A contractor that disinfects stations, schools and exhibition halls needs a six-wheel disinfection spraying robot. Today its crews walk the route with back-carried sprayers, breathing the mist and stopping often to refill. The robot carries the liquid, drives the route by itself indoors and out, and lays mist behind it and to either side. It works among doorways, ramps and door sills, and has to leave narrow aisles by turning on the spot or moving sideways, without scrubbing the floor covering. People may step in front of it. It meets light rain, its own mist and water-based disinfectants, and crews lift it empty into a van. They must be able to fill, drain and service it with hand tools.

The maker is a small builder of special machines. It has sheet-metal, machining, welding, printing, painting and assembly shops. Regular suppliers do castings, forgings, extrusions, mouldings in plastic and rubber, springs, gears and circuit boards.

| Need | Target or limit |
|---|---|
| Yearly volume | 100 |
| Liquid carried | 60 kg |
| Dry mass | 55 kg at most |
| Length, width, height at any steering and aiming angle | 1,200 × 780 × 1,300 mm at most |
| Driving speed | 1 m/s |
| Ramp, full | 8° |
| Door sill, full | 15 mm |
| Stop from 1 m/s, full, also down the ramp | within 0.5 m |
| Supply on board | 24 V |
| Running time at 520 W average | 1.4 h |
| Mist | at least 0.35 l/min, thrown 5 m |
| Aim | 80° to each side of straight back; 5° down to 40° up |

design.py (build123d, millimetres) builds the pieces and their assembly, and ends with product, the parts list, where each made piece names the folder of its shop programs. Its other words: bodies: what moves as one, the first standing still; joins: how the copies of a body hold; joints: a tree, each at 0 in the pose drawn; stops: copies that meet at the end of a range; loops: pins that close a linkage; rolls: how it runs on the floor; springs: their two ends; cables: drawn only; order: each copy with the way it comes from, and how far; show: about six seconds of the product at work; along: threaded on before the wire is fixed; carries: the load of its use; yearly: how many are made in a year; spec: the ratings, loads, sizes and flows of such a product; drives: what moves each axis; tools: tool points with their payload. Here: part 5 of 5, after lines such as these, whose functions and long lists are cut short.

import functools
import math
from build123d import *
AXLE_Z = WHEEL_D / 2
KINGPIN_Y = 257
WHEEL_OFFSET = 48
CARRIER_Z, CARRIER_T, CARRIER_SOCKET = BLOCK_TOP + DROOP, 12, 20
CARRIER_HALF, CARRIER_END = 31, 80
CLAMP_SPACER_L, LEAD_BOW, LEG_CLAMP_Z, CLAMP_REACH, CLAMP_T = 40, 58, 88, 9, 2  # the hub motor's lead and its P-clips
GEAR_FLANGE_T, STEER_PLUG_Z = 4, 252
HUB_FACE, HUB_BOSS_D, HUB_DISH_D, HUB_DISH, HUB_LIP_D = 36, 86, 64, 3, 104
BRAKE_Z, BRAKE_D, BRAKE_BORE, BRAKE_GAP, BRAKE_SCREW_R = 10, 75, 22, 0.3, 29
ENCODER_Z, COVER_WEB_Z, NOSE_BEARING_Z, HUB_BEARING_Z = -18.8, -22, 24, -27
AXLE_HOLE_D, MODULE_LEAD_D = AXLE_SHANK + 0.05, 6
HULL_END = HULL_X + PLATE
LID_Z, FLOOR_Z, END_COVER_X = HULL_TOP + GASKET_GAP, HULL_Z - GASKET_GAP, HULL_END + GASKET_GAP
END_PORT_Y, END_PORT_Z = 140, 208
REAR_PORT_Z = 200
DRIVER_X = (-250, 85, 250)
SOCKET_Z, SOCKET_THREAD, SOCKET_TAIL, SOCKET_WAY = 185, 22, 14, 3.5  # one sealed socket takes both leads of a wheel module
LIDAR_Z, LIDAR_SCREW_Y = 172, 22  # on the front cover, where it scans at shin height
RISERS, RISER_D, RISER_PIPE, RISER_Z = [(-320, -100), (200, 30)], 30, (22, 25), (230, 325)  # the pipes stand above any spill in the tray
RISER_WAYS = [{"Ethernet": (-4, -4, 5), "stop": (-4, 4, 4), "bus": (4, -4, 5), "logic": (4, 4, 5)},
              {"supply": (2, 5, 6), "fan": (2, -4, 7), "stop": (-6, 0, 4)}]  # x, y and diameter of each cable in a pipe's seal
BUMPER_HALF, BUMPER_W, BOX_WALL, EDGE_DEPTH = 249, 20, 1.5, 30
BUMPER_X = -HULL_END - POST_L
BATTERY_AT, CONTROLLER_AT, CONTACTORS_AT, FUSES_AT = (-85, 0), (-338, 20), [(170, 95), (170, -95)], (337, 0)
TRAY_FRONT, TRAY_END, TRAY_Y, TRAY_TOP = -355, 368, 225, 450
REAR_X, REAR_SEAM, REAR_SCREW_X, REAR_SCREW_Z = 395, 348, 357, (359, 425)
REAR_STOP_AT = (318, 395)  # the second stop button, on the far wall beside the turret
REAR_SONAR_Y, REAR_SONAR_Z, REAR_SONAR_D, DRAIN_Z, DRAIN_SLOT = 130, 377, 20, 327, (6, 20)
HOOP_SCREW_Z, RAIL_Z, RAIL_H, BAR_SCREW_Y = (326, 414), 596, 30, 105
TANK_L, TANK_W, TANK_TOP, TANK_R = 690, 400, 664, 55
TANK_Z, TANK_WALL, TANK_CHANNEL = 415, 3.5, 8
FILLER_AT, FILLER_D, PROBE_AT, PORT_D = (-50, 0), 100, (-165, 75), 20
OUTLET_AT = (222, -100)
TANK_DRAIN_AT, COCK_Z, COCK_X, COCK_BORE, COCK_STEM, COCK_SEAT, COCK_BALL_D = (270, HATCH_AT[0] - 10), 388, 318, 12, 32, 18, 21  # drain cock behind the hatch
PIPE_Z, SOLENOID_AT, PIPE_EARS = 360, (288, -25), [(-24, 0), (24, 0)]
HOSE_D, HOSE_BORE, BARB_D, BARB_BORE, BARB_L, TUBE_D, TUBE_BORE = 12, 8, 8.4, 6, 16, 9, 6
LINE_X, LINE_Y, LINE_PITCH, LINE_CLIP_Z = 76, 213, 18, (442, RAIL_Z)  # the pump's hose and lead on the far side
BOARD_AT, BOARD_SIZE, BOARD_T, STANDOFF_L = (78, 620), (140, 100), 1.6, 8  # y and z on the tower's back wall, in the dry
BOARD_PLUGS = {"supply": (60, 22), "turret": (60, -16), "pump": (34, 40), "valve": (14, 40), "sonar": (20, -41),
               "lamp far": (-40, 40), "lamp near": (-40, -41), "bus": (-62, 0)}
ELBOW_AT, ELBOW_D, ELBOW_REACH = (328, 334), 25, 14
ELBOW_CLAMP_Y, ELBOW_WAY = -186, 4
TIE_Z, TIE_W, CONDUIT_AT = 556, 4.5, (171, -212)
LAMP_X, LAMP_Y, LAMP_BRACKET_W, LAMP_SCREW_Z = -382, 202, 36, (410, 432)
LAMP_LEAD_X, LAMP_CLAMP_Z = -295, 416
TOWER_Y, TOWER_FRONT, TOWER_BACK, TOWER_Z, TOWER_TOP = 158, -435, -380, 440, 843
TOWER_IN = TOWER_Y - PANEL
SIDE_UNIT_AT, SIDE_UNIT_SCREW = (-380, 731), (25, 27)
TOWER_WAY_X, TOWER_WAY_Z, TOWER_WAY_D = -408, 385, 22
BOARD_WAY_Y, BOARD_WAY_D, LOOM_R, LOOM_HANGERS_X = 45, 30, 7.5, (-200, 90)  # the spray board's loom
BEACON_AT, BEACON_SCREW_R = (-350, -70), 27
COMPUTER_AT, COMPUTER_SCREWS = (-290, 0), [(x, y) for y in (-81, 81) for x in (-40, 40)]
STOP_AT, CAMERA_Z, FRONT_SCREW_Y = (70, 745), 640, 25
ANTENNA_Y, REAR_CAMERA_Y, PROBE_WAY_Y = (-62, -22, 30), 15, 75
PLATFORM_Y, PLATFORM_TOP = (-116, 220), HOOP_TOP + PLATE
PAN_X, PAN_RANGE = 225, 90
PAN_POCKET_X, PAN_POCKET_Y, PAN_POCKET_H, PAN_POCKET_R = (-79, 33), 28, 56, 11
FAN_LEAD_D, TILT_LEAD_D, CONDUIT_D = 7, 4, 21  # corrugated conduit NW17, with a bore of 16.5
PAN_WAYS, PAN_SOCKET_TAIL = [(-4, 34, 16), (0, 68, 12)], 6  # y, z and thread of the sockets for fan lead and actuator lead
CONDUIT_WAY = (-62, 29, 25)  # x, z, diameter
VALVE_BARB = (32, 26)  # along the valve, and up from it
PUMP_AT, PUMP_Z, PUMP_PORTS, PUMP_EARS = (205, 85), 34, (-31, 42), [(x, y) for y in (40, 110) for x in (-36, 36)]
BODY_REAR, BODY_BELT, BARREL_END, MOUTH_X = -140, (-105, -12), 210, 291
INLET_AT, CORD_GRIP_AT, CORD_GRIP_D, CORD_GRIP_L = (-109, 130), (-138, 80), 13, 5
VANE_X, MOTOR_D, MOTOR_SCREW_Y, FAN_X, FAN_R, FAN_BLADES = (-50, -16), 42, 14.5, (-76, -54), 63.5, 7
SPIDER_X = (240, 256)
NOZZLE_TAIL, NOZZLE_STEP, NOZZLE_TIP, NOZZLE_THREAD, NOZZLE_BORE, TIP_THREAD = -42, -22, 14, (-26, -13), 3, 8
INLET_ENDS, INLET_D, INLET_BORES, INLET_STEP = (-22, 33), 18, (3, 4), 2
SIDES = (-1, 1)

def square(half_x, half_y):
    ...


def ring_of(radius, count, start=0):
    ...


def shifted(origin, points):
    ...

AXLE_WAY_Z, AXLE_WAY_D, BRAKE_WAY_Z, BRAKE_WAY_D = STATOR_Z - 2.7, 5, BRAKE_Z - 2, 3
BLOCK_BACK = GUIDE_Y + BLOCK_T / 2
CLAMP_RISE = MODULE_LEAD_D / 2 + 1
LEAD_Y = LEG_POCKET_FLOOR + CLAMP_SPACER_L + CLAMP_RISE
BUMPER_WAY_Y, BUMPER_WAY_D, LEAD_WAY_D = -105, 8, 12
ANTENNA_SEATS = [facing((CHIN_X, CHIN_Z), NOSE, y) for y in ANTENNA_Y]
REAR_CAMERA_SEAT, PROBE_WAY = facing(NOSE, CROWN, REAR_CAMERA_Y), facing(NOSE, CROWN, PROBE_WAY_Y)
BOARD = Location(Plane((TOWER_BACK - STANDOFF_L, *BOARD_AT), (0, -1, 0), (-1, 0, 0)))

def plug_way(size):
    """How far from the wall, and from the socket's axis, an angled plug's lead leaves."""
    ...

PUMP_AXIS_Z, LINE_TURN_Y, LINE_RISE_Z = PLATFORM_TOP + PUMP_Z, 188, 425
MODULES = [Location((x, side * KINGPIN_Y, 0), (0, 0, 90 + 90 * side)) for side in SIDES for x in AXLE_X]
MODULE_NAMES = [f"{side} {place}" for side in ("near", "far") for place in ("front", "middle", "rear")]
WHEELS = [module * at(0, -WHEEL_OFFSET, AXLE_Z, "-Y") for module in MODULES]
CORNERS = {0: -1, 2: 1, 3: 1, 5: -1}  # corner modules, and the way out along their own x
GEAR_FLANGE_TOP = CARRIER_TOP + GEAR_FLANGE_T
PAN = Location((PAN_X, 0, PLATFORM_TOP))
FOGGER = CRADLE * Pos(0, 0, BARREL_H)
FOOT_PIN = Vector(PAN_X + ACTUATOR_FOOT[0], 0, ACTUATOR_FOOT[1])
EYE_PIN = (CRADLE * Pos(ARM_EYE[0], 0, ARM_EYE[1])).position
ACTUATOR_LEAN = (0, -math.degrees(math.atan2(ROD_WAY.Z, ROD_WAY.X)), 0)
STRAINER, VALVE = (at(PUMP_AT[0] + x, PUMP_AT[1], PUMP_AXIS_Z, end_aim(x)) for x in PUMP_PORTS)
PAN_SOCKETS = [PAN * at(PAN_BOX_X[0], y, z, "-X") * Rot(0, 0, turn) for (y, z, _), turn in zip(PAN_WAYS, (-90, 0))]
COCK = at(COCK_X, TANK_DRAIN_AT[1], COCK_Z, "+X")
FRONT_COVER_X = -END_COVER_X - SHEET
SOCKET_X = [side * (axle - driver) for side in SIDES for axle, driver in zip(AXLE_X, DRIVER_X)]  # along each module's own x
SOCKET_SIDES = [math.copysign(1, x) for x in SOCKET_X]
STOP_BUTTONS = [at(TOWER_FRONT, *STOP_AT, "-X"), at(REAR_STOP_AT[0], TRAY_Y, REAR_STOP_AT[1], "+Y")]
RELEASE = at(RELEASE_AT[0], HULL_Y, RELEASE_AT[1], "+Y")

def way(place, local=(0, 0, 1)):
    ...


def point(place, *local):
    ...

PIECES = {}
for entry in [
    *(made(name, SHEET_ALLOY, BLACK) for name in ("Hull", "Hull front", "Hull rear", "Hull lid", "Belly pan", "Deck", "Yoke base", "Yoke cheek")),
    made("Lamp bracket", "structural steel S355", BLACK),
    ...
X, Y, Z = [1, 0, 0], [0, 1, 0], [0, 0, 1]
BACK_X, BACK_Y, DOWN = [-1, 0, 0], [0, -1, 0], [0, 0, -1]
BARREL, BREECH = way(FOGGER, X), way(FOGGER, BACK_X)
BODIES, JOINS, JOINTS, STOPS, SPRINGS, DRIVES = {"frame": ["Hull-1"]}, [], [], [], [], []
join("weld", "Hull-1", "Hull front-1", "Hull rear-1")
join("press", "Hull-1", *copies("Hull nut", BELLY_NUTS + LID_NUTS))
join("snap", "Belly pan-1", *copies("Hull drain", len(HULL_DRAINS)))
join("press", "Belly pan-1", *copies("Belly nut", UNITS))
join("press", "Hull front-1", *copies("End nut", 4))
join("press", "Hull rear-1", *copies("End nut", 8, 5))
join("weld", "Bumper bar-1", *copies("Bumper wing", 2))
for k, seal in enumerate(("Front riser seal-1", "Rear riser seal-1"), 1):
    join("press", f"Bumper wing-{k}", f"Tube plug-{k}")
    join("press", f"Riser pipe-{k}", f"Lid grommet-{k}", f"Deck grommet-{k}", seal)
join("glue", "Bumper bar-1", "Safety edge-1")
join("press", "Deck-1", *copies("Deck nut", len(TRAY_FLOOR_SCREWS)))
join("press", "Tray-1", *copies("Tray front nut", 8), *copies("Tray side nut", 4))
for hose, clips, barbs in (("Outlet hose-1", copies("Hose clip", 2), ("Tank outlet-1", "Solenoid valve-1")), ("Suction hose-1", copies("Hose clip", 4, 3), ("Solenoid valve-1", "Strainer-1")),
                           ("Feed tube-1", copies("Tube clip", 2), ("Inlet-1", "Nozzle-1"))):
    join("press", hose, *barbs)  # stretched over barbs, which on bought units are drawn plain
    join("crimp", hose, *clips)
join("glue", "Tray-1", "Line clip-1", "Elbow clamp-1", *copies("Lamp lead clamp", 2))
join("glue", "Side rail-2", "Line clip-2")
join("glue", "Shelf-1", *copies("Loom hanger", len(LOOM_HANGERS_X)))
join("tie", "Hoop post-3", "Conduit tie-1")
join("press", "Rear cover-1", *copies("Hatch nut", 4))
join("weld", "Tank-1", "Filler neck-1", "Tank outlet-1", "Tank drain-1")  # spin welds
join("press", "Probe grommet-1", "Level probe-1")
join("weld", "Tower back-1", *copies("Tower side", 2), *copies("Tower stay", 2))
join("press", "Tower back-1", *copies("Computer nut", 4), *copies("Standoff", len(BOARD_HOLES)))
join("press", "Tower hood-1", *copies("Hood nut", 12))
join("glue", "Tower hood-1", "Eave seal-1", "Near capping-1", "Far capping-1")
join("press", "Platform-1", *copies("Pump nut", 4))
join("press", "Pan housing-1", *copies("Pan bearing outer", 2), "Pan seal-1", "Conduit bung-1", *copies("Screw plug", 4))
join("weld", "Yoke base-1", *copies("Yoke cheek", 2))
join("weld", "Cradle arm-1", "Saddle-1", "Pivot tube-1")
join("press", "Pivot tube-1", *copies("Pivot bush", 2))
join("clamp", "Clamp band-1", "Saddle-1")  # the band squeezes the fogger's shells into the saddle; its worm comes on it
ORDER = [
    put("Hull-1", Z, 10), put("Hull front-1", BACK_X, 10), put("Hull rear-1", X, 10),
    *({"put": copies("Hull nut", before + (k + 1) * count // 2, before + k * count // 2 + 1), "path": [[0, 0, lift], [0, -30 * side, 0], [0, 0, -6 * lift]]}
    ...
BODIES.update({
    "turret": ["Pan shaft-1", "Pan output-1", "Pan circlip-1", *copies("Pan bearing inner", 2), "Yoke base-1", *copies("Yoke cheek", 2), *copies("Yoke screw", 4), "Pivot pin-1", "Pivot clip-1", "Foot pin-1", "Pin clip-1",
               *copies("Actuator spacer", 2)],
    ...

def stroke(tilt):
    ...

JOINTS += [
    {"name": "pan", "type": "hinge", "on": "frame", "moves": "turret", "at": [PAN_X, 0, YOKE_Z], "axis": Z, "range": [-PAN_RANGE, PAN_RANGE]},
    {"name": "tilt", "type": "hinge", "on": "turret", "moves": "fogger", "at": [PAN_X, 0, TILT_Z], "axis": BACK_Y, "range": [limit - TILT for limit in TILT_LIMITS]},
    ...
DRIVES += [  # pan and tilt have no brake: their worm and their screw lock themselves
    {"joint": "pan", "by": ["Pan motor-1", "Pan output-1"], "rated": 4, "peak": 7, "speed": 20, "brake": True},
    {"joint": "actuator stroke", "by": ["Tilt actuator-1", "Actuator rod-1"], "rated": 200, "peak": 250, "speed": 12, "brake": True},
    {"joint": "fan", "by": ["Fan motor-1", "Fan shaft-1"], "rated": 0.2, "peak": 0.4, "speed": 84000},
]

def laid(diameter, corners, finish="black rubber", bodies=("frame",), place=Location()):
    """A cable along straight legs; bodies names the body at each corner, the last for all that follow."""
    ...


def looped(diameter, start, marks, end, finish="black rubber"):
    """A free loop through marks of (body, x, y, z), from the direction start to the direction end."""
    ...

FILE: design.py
def module_cables(m):
    name, place, side = MODULE_NAMES[m], MODULES[m], SOCKET_SIDES[m]
    leg, carrier = f"{name} leg", f"{name} carrier"
    out, reach = plug_way(SOCKET_THREAD)
    plug_y, plug_z, clip_x, arch = BLOCK_BACK - out, SOCKET_Z + reach, side * (CARRIER_HALF + CLAMP_RISE), STEER_PLUG_Z + 16
    hub, steer = SOCKET_X[m] + side * SOCKET_WAY, SOCKET_X[m] - side * SOCKET_WAY
    # Between the clips on leg and carrier the hub motor's lead lies in a bow of 190, of which full lock takes up 170; its arch over to the plug follows the suspension
    cables = [laid(MODULE_LEAD_D, [(0, -WHEEL_OFFSET - AXLE_WAY_Z, AXLE_Z), (0, LEAD_Y, AXLE_Z), (0, LEAD_Y, LEG_CLAMP_Z + 16), (-side * LEAD_BOW, LEAD_Y, 150), (clip_x, LEAD_Y, CARRIER_Z - 17),
                                   (clip_x, LEAD_Y, arch), (hub, plug_y, arch), (hub, plug_y, plug_z)], bodies=(leg, leg, leg, carrier, carrier, carrier, "frame"), place=place),
              laid(MODULE_LEAD_D, [(0, 28, STEER_PLUG_Z), (0, 50, STEER_PLUG_Z), (steer, plug_y, STEER_PLUG_Z), (steer, plug_y, plug_z)], bodies=(carrier, carrier, "frame"), place=place)]
    tail, driver = BLOCK_BACK + SOCKET_TAIL, (KINGPIN_Y - 78, FLOOR_Z + 18)
    cables += [laid(MODULE_LEAD_D, [(x, tail, SOCKET_Z), (x, tail + 12, SOCKET_Z), (x, driver[0] - 24, driver[1]), (x, *driver)], place=place) for x in (hub, steer)]
    *phases, (x, z) = shifted((0, AXLE_WAY_Z), square(0.85, 0.85))[::-1]
    cables += [laid(1.5, [(u, 0, v), (u, 17, v), (u, 24, v + 2)], RED, (leg,), WHEELS[m]) for u, v in phases]
    cables += [laid(1.6, [(x, 0, z), (x, 15.5, z), (x, 18.5, ENCODER_Z + 1.6)], GREY, (leg,), WHEELS[m]),  # encoder
               laid(1.5, [(0, 0, AXLE_WAY_Z), (0, 0, BRAKE_WAY_Z), (0, -15, BRAKE_WAY_Z), (0, -18.5, BRAKE_Z)], RED, (leg,), WHEELS[m])]  # brake
    if m in CORNERS:
        x = CORNERS[m]
        cables.append(laid(2.5, [(x * 33, -33, GEAR_FLANGE_TOP + 11), (x * 33, -33, 261), (x * 18, -18, 261)], bodies=(carrier,), place=place))
    return cables


def over(place, z):
    return place[0], place[1], z


def bridge(diameter, start, end, z, *between, finish="black rubber"):
    """Up from one socket, across at height z, and down into another."""
    return laid(diameter, [start, over(start, z), *(over(p, z) for p in between), over(end, z), end], finish)


def on_fogger(*local):
    return ("fogger", *point(FOGGER, *local))


# Supply rails
#   Pack: 25.6 V LiFePO4, 100 A and 150 A for 10 s. Single cores of 16 mm2 take plus through the 100 A breaker and both contactors to the fuse block, and minus to its negative bus.
#     Everything at once draws 57 A rated and 130 A peak. The breaker's 10 A tap (1.5 mm2) is the feed that is always on.
#     The charge socket has its own 15 A fuse and goes to the pack's protection board.
#   Drive, 24 V, switched: each of the three wheel drivers has its own 40 A fuse and pair of 6 mm2 cores (12.5 A rated, 36.5 A peak); CAN runs in a cable of its own.
#     Through the module's plug each feeds two hub motors (4 A, 12 A peak, 0.75 mm2 a phase), their brakes and their 5 V encoders, and passes 24 V and CAN to two
#     steering servos (2 A, 6 A peak), whose 5 V input reads a corner sonar. The servos' absolute encoders keep the legs' angles without power.
#   Fan, 24 V, 20 A fuse, switched, 2.5 mm2: through conduit and fan socket to the fan motor's own driver (15 A); its speed and tacho lines come from the spray board.
#   Spray, 24 V, 7.5 A fuse, switched: the spray board. Its bridges drive pan motor and tilt actuator (2 A peak) and read their encoder and potentiometer
#     through the conduit; its switches drive pump (1.3 A), solenoid valve and lamps; its 5 V feeds the rear sonars.
#   Logic, 24 V, 5 A fuse, always on: motion controller, and through it lidar, converter and beacon. The converter's 12 V 5 A goes to the computer, which feeds
#     router, cameras and level probe through their data leads.
#   Stop: both channels of the two stop buttons, of the safety edge and of the lidar go to the safety controller, which holds the coils of the two contactors in series and
#     reads their mirror contacts. Without them the wheel brakes and the steering brakes close, the solenoid valve shuts, and the worm and the actuator's screw lock themselves.
#     From 1 m/s the robot stops in about 0.26 m on the level and 0.38 m down the ramp, and the lidar's field reaches 0.6 m past the edge and over both wheel tracks. With the field muted for docking the safety controller
#     allows 0.1 m/s, from which it stops in 12 mm, within the edge's 20 mm of overtravel; the same limit holds in reverse and sideways, where only the sonars watch.
#   Release: while it is held, the release button feeds the twelve brakes (2.5 A) past the contactors, from the pack or, if that is flat, from 24 V on the charge socket.
RED, GREY = "#b3261e rubber", "#6b6e73 rubber"
DRIVER_TOP, CONTROLLER_TOP, CONTACTOR_TOP, FUSES_TOP = FLOOR_Z + 36, FLOOR_Z + 39, FLOOR_Z + 40, FLOOR_Z + 30
PACK_X, PACK_Z, BREAKER_X = BATTERY_AT[0] + 112, FLOOR_Z + 72, HULL_END - 34
ELBOW_IN = (ELBOW_AT[0], 9 - TRAY_Y, ELBOW_AT[1])
COMPUTER_FRONT, COMPUTER_REAR = COMPUTER_AT[0] - 52, COMPUTER_AT[0] + 52
ACTUATOR = Location(FOOT_PIN, ACTUATOR_LEAN)
LOOM = {"pump": (5, 0), "lamp far": (5, 42), "sonar far": (3, 77), "sonar near": (3, 103), "bus": (5, 138), "lamp near": (5, 180), "turret": (7, 240), "supply": (6, 300),
        "valve": (4, None)}  # diameter, and angle round the middle one


def terminal(unit, z, x, y):
    return unit[0] + x, unit[1] + y, z


def at_controller(y, x=0):
    return terminal(CONTROLLER_AT, CONTROLLER_TOP, x, y)


def at_contactor(k, x, y):
    return terminal(CONTACTORS_AT[k], CONTACTOR_TOP, x, y)


def at_fuses(x, y):
    return terminal(FUSES_AT, FUSES_TOP, x, y)


def at_driver(k, end, y):
    return DRIVER_X[k] + 36 * end, y, DRIVER_TOP


def risen(riser, name, start, z, *between, level=206):
    """The corners from a unit in the hull up a riser to height z."""
    way_up = shifted(RISERS[riser], [RISER_WAYS[riser][name][:2]])[0]
    return [start, *(over(p, level) for p in (start, *between, way_up)), over(way_up, z)]


def tower_run(name, start, top, ending, finish="black rubber", level=206):
    """From the controller into the tower's foot, and up to the height top."""
    x, y, diameter = RISER_WAYS[0][name]
    u, v = 0.85 * x, -0.85 * y
    z, lane = TOWER_WAY_Z + v, TOWER_WAY_X + v
    return laid(diameter, [*risen(0, name, start, z, level=level), (RISERS[0][0] + x, u, z), (lane, u, z), (lane, u, top), *ending], finish)


def in_loom(name, x):
    angle = LOOM[name][1]
    u, v = (0, 0) if angle is None else ring_of(LOOM_R, 1, angle)[0]
    return x, BOARD_WAY_Y + u, TOWER_WAY_Z + v


def from_board(name, leaves, ending, finish="black rubber", spread=0):
    """From a plug of the spray board down the tower, and along the loom in the tray to x = leaves."""
    seat = BOARD * Pos(*BOARD_PLUGS[name.split()[0] if name.startswith("sonar") else name], BOARD_T + 12) * Pos(spread, 0, 0)
    _, y, z = in_loom(name, 0)
    lane = TOWER_WAY_X + z - TOWER_WAY_Z
    return laid(LOOM[name][0], [point(seat, 0, 0, 0), point(seat, 0, 0, 25), (lane, y, TOWER_Z + 25), (lane, y, z), (leaves, y, z), *ending], finish)


def out_of_plug(k):
    """The first mark of a lead from its plug on the pan housing."""
    out, reach = plug_way(PAN_WAYS[k][2])
    return ("frame", *point(PAN_SOCKETS[k], reach, 0, out))


CABLES = [
    *(cable for m in range(len(MODULES)) for cable in module_cables(m)),
    laid(8, [(PACK_X, 77, PACK_Z), (55, 77, PACK_Z), (120, END_PORT_Y + 4, 205), (BREAKER_X, END_PORT_Y + 4, 205)], RED),  # pack to breaker
    laid(8, [(BREAKER_X, END_PORT_Y - 5, 204), (260, END_PORT_Y - 5, 204), over(at_contactor(0, 0, 22), 204), at_contactor(0, 0, 22)], RED),  # breaker to the contactors
    bridge(8, at_contactor(0, 0, -22), at_contactor(1, 0, 22), 191, finish=RED),
    bridge(8, at_contactor(1, 0, -22), at_fuses(16, -28), 191, (310, -75), finish=RED),  # switched feed
    laid(8, [(PACK_X, 63, PACK_Z), (60, 63, PACK_Z), (110, 56, 205), (290, 56, 205), over(at_fuses(9, 28), 205), at_fuses(9, 28)]),  # minus
    laid(4, [(BREAKER_X, END_PORT_Y, 193), (FUSES_AT[0] - 15, END_PORT_Y, 193), over(at_fuses(-15, 28), 193), at_fuses(-15, 28)], RED),  # feed that is always on
    laid(6, [(HULL_END - 24, -END_PORT_Y, REAR_PORT_Z), (140, -END_PORT_Y, REAR_PORT_Z), (70, -70, PACK_Z), (PACK_X - 4, -70, PACK_Z)]),  # charging
    *(bridge(4.5, at_fuses(0, side * y), at_driver(k, 1, side * min(y, 9)), z, finish=RED if side > 0 else "black rubber")
      for k, y, z in ((2, 3, 178), (1, 9, 199), (0, 15, 219)) for side in SIDES),  # each driver's pair
    bridge(4, at_driver(2, -1, 3), at_driver(1, -1, 3), 199, finish=GREY), bridge(4, at_driver(1, -1, -3), at_driver(0, -1, -3), 219, finish=GREY),  # CAN
    bridge(4, at_driver(0, -1, 3), at_controller(4), 190, finish=GREY),
    bridge(6, at_fuses(4, -28), at_controller(40), 226, (200, -62), (-200, -62)),  # logic supply
    bridge(4, at_contactor(0, -14, 0), at_controller(47), 218, (-200, CONTACTORS_AT[0][1]), finish=GREY),  # coils and mirror contacts
    bridge(4, at_contactor(1, -14, 0), at_controller(22), 218, (-200, CONTACTORS_AT[1][1]), (-310, -20), finish=GREY),
    laid(4, [point(RELEASE, 0, 0, -28), point(RELEASE, 0, 0, -43), (140, 128, 180), (115, 128, 224), (-200, 118, 224), over(at_controller(53), 224), at_controller(53)], GREY),  # release button
    laid(4, [at_controller(-54, -5), over(at_controller(-54, -5), 177), (CONTROLLER_AT[0] - 12, BUMPER_WAY_Y, REAR_PORT_Z), (-395, BUMPER_WAY_Y, REAR_PORT_Z),
             (-420, BUMPER_WAY_Y, END_PORT_Z), (BUMPER_X - BUMPER_W, BUMPER_WAY_Y, END_PORT_Z)]),  # safety edge
    laid(5, [(FRONT_COVER_X, 0, LIDAR_Z), (CONTROLLER_AT[0] - 16, 0, LIDAR_Z), at_controller(-CONTROLLER_AT[1], -4)], GREY),  # lidar
    tower_run("Ethernet", at_controller(-44, -5), 715, [(COMPUTER_FRONT, -4, 715)], GREY, level=188),
    tower_run("stop", at_controller(-30, -2), 470, [(-396, -32, 560), (-396, -32, 735), (-375, *STOP_AT), (TOWER_FRONT + 38, *STOP_AT)]),
    tower_run("logic", at_controller(-12, 4), 679, [(-400, 140, 679), (-400, 140, SIDE_UNIT_AT[1] - 35)], RED, level=213),  # 24 V to the converter
    laid(4, [*risen(1, "stop", at_controller(32), REAR_STOP_AT[1] + 5, (-250, 24), level=217), (REAR_STOP_AT[0], 150, REAR_STOP_AT[1]), point(STOP_BUTTONS[1], 0, 0, -38)]),  # rear stop button
    laid(FAN_LEAD_D, [*risen(1, "fan", at_fuses(-15, -28), 352), (230, -40, 346), (ELBOW_IN[0] + ELBOW_WAY, -150, ELBOW_IN[2]), (ELBOW_IN[0] + ELBOW_WAY, *ELBOW_IN[1:])]),  # fan supply
    from_board("bus", RISERS[0][0] + RISER_WAYS[0]["bus"][0], risen(0, "bus", at_controller(-37, 4), in_loom("bus", 0)[2], level=188)[::-1], GREY),
    from_board("supply", 130, risen(1, "supply", at_fuses(-5, 28), in_loom("supply", 0)[2], level=210)[::-1]),
    from_board("turret", 120, [(170, -10, 366), (255, -110, 335), (ELBOW_IN[0] - ELBOW_WAY, -165, ELBOW_IN[2]), (ELBOW_IN[0] - ELBOW_WAY, *ELBOW_IN[1:])]),
    from_board("valve", 140, [(190, 0, 385), (236, -12, 372), (250, SOLENOID_AT[1], 335), (SOLENOID_AT[0] - 15, SOLENOID_AT[1], 335)]),
    from_board("pump", 140, [(190, 100, 392), (230, LINE_TURN_Y, 392), (LINE_X + LINE_PITCH, LINE_TURN_Y, 392), (LINE_X + LINE_PITCH, LINE_Y, LINE_RISE_Z),
                             (LINE_X + LINE_PITCH, LINE_Y, PUMP_AXIS_Z), (165, 238, PUMP_AXIS_Z), (PUMP_AT[0], 238, PUMP_AXIS_Z), (PUMP_AT[0], PUMP_AT[1] + 125, PUMP_AXIS_Z)]),
    *(from_board(name, 110, [(170, 45 + 20 * side, 406), (240, side * 70, 320), (350, side * REAR_SONAR_Y, 320), (350, side * REAR_SONAR_Y, REAR_SONAR_Z),
                             (REAR_X - 16, side * REAR_SONAR_Y, REAR_SONAR_Z)], GREY, spread=-2 * side) for name, side in (("sonar near", -1), ("sonar far", 1))),
    *(from_board(name, LAMP_LEAD_X, [(LAMP_LEAD_X, side * LINE_Y, 376), (LAMP_LEAD_X, side * LINE_Y, 462), (-362, side * 178, 466),
                                     (LAMP_X, side * 178, TRAY_TOP + 65), (LAMP_X, side * LAMP_Y, TRAY_TOP + 65)]) for name, side in (("lamp near", -1), ("lamp far", 1))),
    laid(4, [(TOWER_FRONT, 0, CAMERA_Z), (-420, 0, CAMERA_Z), (-420, -16, 722), (COMPUTER_FRONT, -16, 722)], GREY),
    laid(4, [(SIDE_UNIT_AT[0], 26 - TOWER_IN, 715), (SIDE_UNIT_AT[0], -50, 715), (COMPUTER_FRONT, -50, 715)], GREY),  # router
    laid(5, [(SIDE_UNIT_AT[0] + 15, TOWER_IN - 32, 706), (SIDE_UNIT_AT[0] + 15, 50, 706), (COMPUTER_FRONT, 50, 706)], RED),  # 12 V
    laid(4, [(*BEACON_AT, TOWER_TOP), (*BEACON_AT, 795), (SIDE_UNIT_AT[0], 135, 795), (SIDE_UNIT_AT[0], 135, SIDE_UNIT_AT[1] + 35)]),  # beacon
    laid(4, [point(REAR_CAMERA_SEAT, 0, 0, -10), point(REAR_CAMERA_SEAT, 0, 0, -38), (-222, REAR_CAMERA_Y + 25, 712), (COMPUTER_REAR, REAR_CAMERA_Y + 25, 712)], GREY),
    laid(4, [(*PROBE_AT, TANK_TOP + 7), (*PROBE_AT, 740), (-152, PROBE_AT[1], 790), point(PROBE_WAY, 0, 0, 28), point(PROBE_WAY, 0, 0, -36), (-222, 62, 722), (COMPUTER_REAR, 62, 722)], GREY),
    *(laid(2.5, [point(seat, 0, 0, -8), point(seat, 0, 0, -28), (-300, -110, 790 + 4 * k), (-392 + 12 * k, -143, 790), (-392 + 12 * k, -143, SIDE_UNIT_AT[1] + 35)]) for k, seat in enumerate(ANTENNA_SEATS)),
    looped(CONDUIT_D, BACK_Y, [("frame", *corner) for corner in (*((PAN_X + CONDUIT_WAY[0], y, PLATFORM_TOP + CONDUIT_WAY[1]) for y in (-PAN_POCKET_Y, -50)), (164, -112, 717), (168, -168, 698),
                                                                 (170, -203, 655), *((*CONDUIT_AT, z) for z in (RAIL_Z + 10, TIE_Z + 20, TIE_Z)), (171, -214, 533), (174, -225, 497), (183, -237, 458), (203, -239, 417),
                                                                 (236, -239, 373), (275, -239, 341), (ELBOW_AT[0] - 20, -TRAY_Y - ELBOW_REACH, ELBOW_AT[1]))], X),
    *(laid(3, [(-67, -PAN_POCKET_Y, CONDUIT_WAY[1] + 2 * side), *((x, PAN_WAYS[0][0], PAN_WAYS[0][1] + 2 * side) for x in (-68, PAN_POCKET_X[0]))], place=PAN) for side in SIDES),  # the conduit's cores
    laid(3, [(-63.5, -PAN_POCKET_Y, CONDUIT_WAY[1] + 6), (-64.5, -18, CONDUIT_WAY[1] + 8), *((x, *PAN_WAYS[1][:2]) for x in (-67, PAN_POCKET_X[0]))], GREY, place=PAN),
    laid(4, [(-58, y, CONDUIT_WAY[1] + 3) for y in (-PAN_POCKET_Y, -9.3)], place=PAN),  # pan motor
    looped(FAN_LEAD_D, BACK_Y, [out_of_plug(0), ("frame", 116, -55, 728), ("frame", 106, -105, 737), ("turret", 84, -165, 744), ("turret", 36, -162, 780),
                                ("turret", -10, -100, 840), ("fogger", -26, -22, 895), on_fogger(CORD_GRIP_AT[0] - 3, 0, CORD_GRIP_AT[1])], BARREL),
    looped(TILT_LEAD_D, Z, [out_of_plug(1), ("frame", 112, 10, 792), ("frame", 92, 34, 800), ("frame", 100, 50, 818), ("turret", 135, 30, 824), ("turret", 190, 2, 828), ("turret", 240, 0, 836),
                            ("actuator", *point(ACTUATOR, 10, 0, 11))], way(ACTUATOR, DOWN)),
    looped(HOSE_D, Z, [("frame", *point(VALVE, -11, 0, VALVE_BARB[0])), ("frame", *point(VALVE, -VALVE_BARB[1], 0, VALVE_BARB[0])), ("frame", 274, 85, 770), ("frame", 260, 85, 783), ("frame", 242, 84, 788),
                       ("frame", 200, 78, 782), ("frame", 163, 70, 767), ("frame", 92, 62, 738), ("frame", 28, 68, 718), ("frame", -30, 68, 716), ("turret", -76, 56, 738), ("turret", -96, 36, 789), ("turret", -88, 16, 848), ("fogger", -64, 2, 918),
                       on_fogger(INLET_AT[0] - 33, 0, INLET_AT[1]), on_fogger(INLET_AT[0] - 16, 0, INLET_AT[1])], BARREL),
    laid(FAN_LEAD_D, [(CORD_GRIP_AT[0] - 3, 0, CORD_GRIP_AT[1]), (-108, 0, CORD_GRIP_AT[1]), (-73, 8, 127), (-30, 5, 131), (56, 5, 131), (92, 5, 52), (98, 5, 0), (VANE_X[0] + 76, 0, 0)], bodies=("fogger",), place=FOGGER),
]

SPIN_STEERING = {f"{name} steering": round(-math.degrees(math.atan(place.position.X / place.position.Y))) for name, place in zip(MODULE_NAMES, MODULES)}  # for turning on the spot
product = {
    "name": "Six-wheel disinfection spraying robot",
    "yearly": 100,
    "pieces": PIECES,
    "bodies": BODIES,
    "joins": JOINS,
    "joints": JOINTS,
    "stops": STOPS,
    "loops": [{"between": ["actuator rod", "fogger"], "at": list(EYE_PIN), "axis": Y}],
    "springs": SPRINGS,
    "drives": DRIVES,
    "rolls": {"along": BACK_X, "wheels": [[f"{name} drive", f"Tyre-{m + 1}"] for m, name in enumerate(MODULE_NAMES)]},
    "tools": [{"on": "Tank-1", "at": [0, 0, (TANK_Z + TANK_TOP) / 2], "payload_kg": 60}, {"on": "Misting tip-1", "at": point(FOGGER, SPIDER_X[1] + NOZZLE_TIP + 6, 0, 0), "payload_kg": 0}],
    "carries": [{"on": ["Shelf-1"], "newtons": 600}],
    "cables": CABLES,
    "order": ORDER,
    "show": [
        {"light": True, "seconds": 0.3},
        {"move": {"roll": 400, "fan": 720, "actuator stroke": stroke(5)}, "seconds": 1.5},
        {"move": {"roll": 600, "fan": 2160, "pan": 70}, "seconds": 1.2},
        {"move": {"roll": 800, "fan": 3600, "pan": -70, "actuator stroke": stroke(44)}, "seconds": 1.8},
        {"move": {"fan": 4320, "pan": 0, "actuator stroke": 0, **SPIN_STEERING}, "seconds": 1.2},
    ],
    "spec": {
        "grams": 55000,
        "size": [None, 2 * (KINGPIN_Y + WHEEL_OFFSET + HUB_FACE), 1140],
        "volts": 24, "watts": 520, "run_hours": 1.4,
        "flows": [{"of": "air", "in": point(FOGGER, BODY_REAR + 8, 20, 0), "out": point(FOGGER, MOUTH_X - 4, 20, 0), "bore": 5},
                  {"of": "water", "in": [*OUTLET_AT, TANK_Z - 2], "out": point(VALVE, 2 - VALVE_BARB[1], 0, VALVE_BARB[0]), "bore": 4},
                  {"of": "water", "in": [*TANK_DRAIN_AT, TANK_Z - 2], "out": point(COCK, 0, 0, 68), "open": {"drain": 90}, "shut": {"drain": 0}, "bore": 10},
                  {"of": "water", "bar": 4, "in": point(FOGGER, INLET_AT[0] - INLET_ENDS[1] + 2, 0, INLET_AT[1]), "out": point(FOGGER, SPIDER_X[1] + NOZZLE_TIP + 3, 0, 0), "bore": 2}],
    },
}
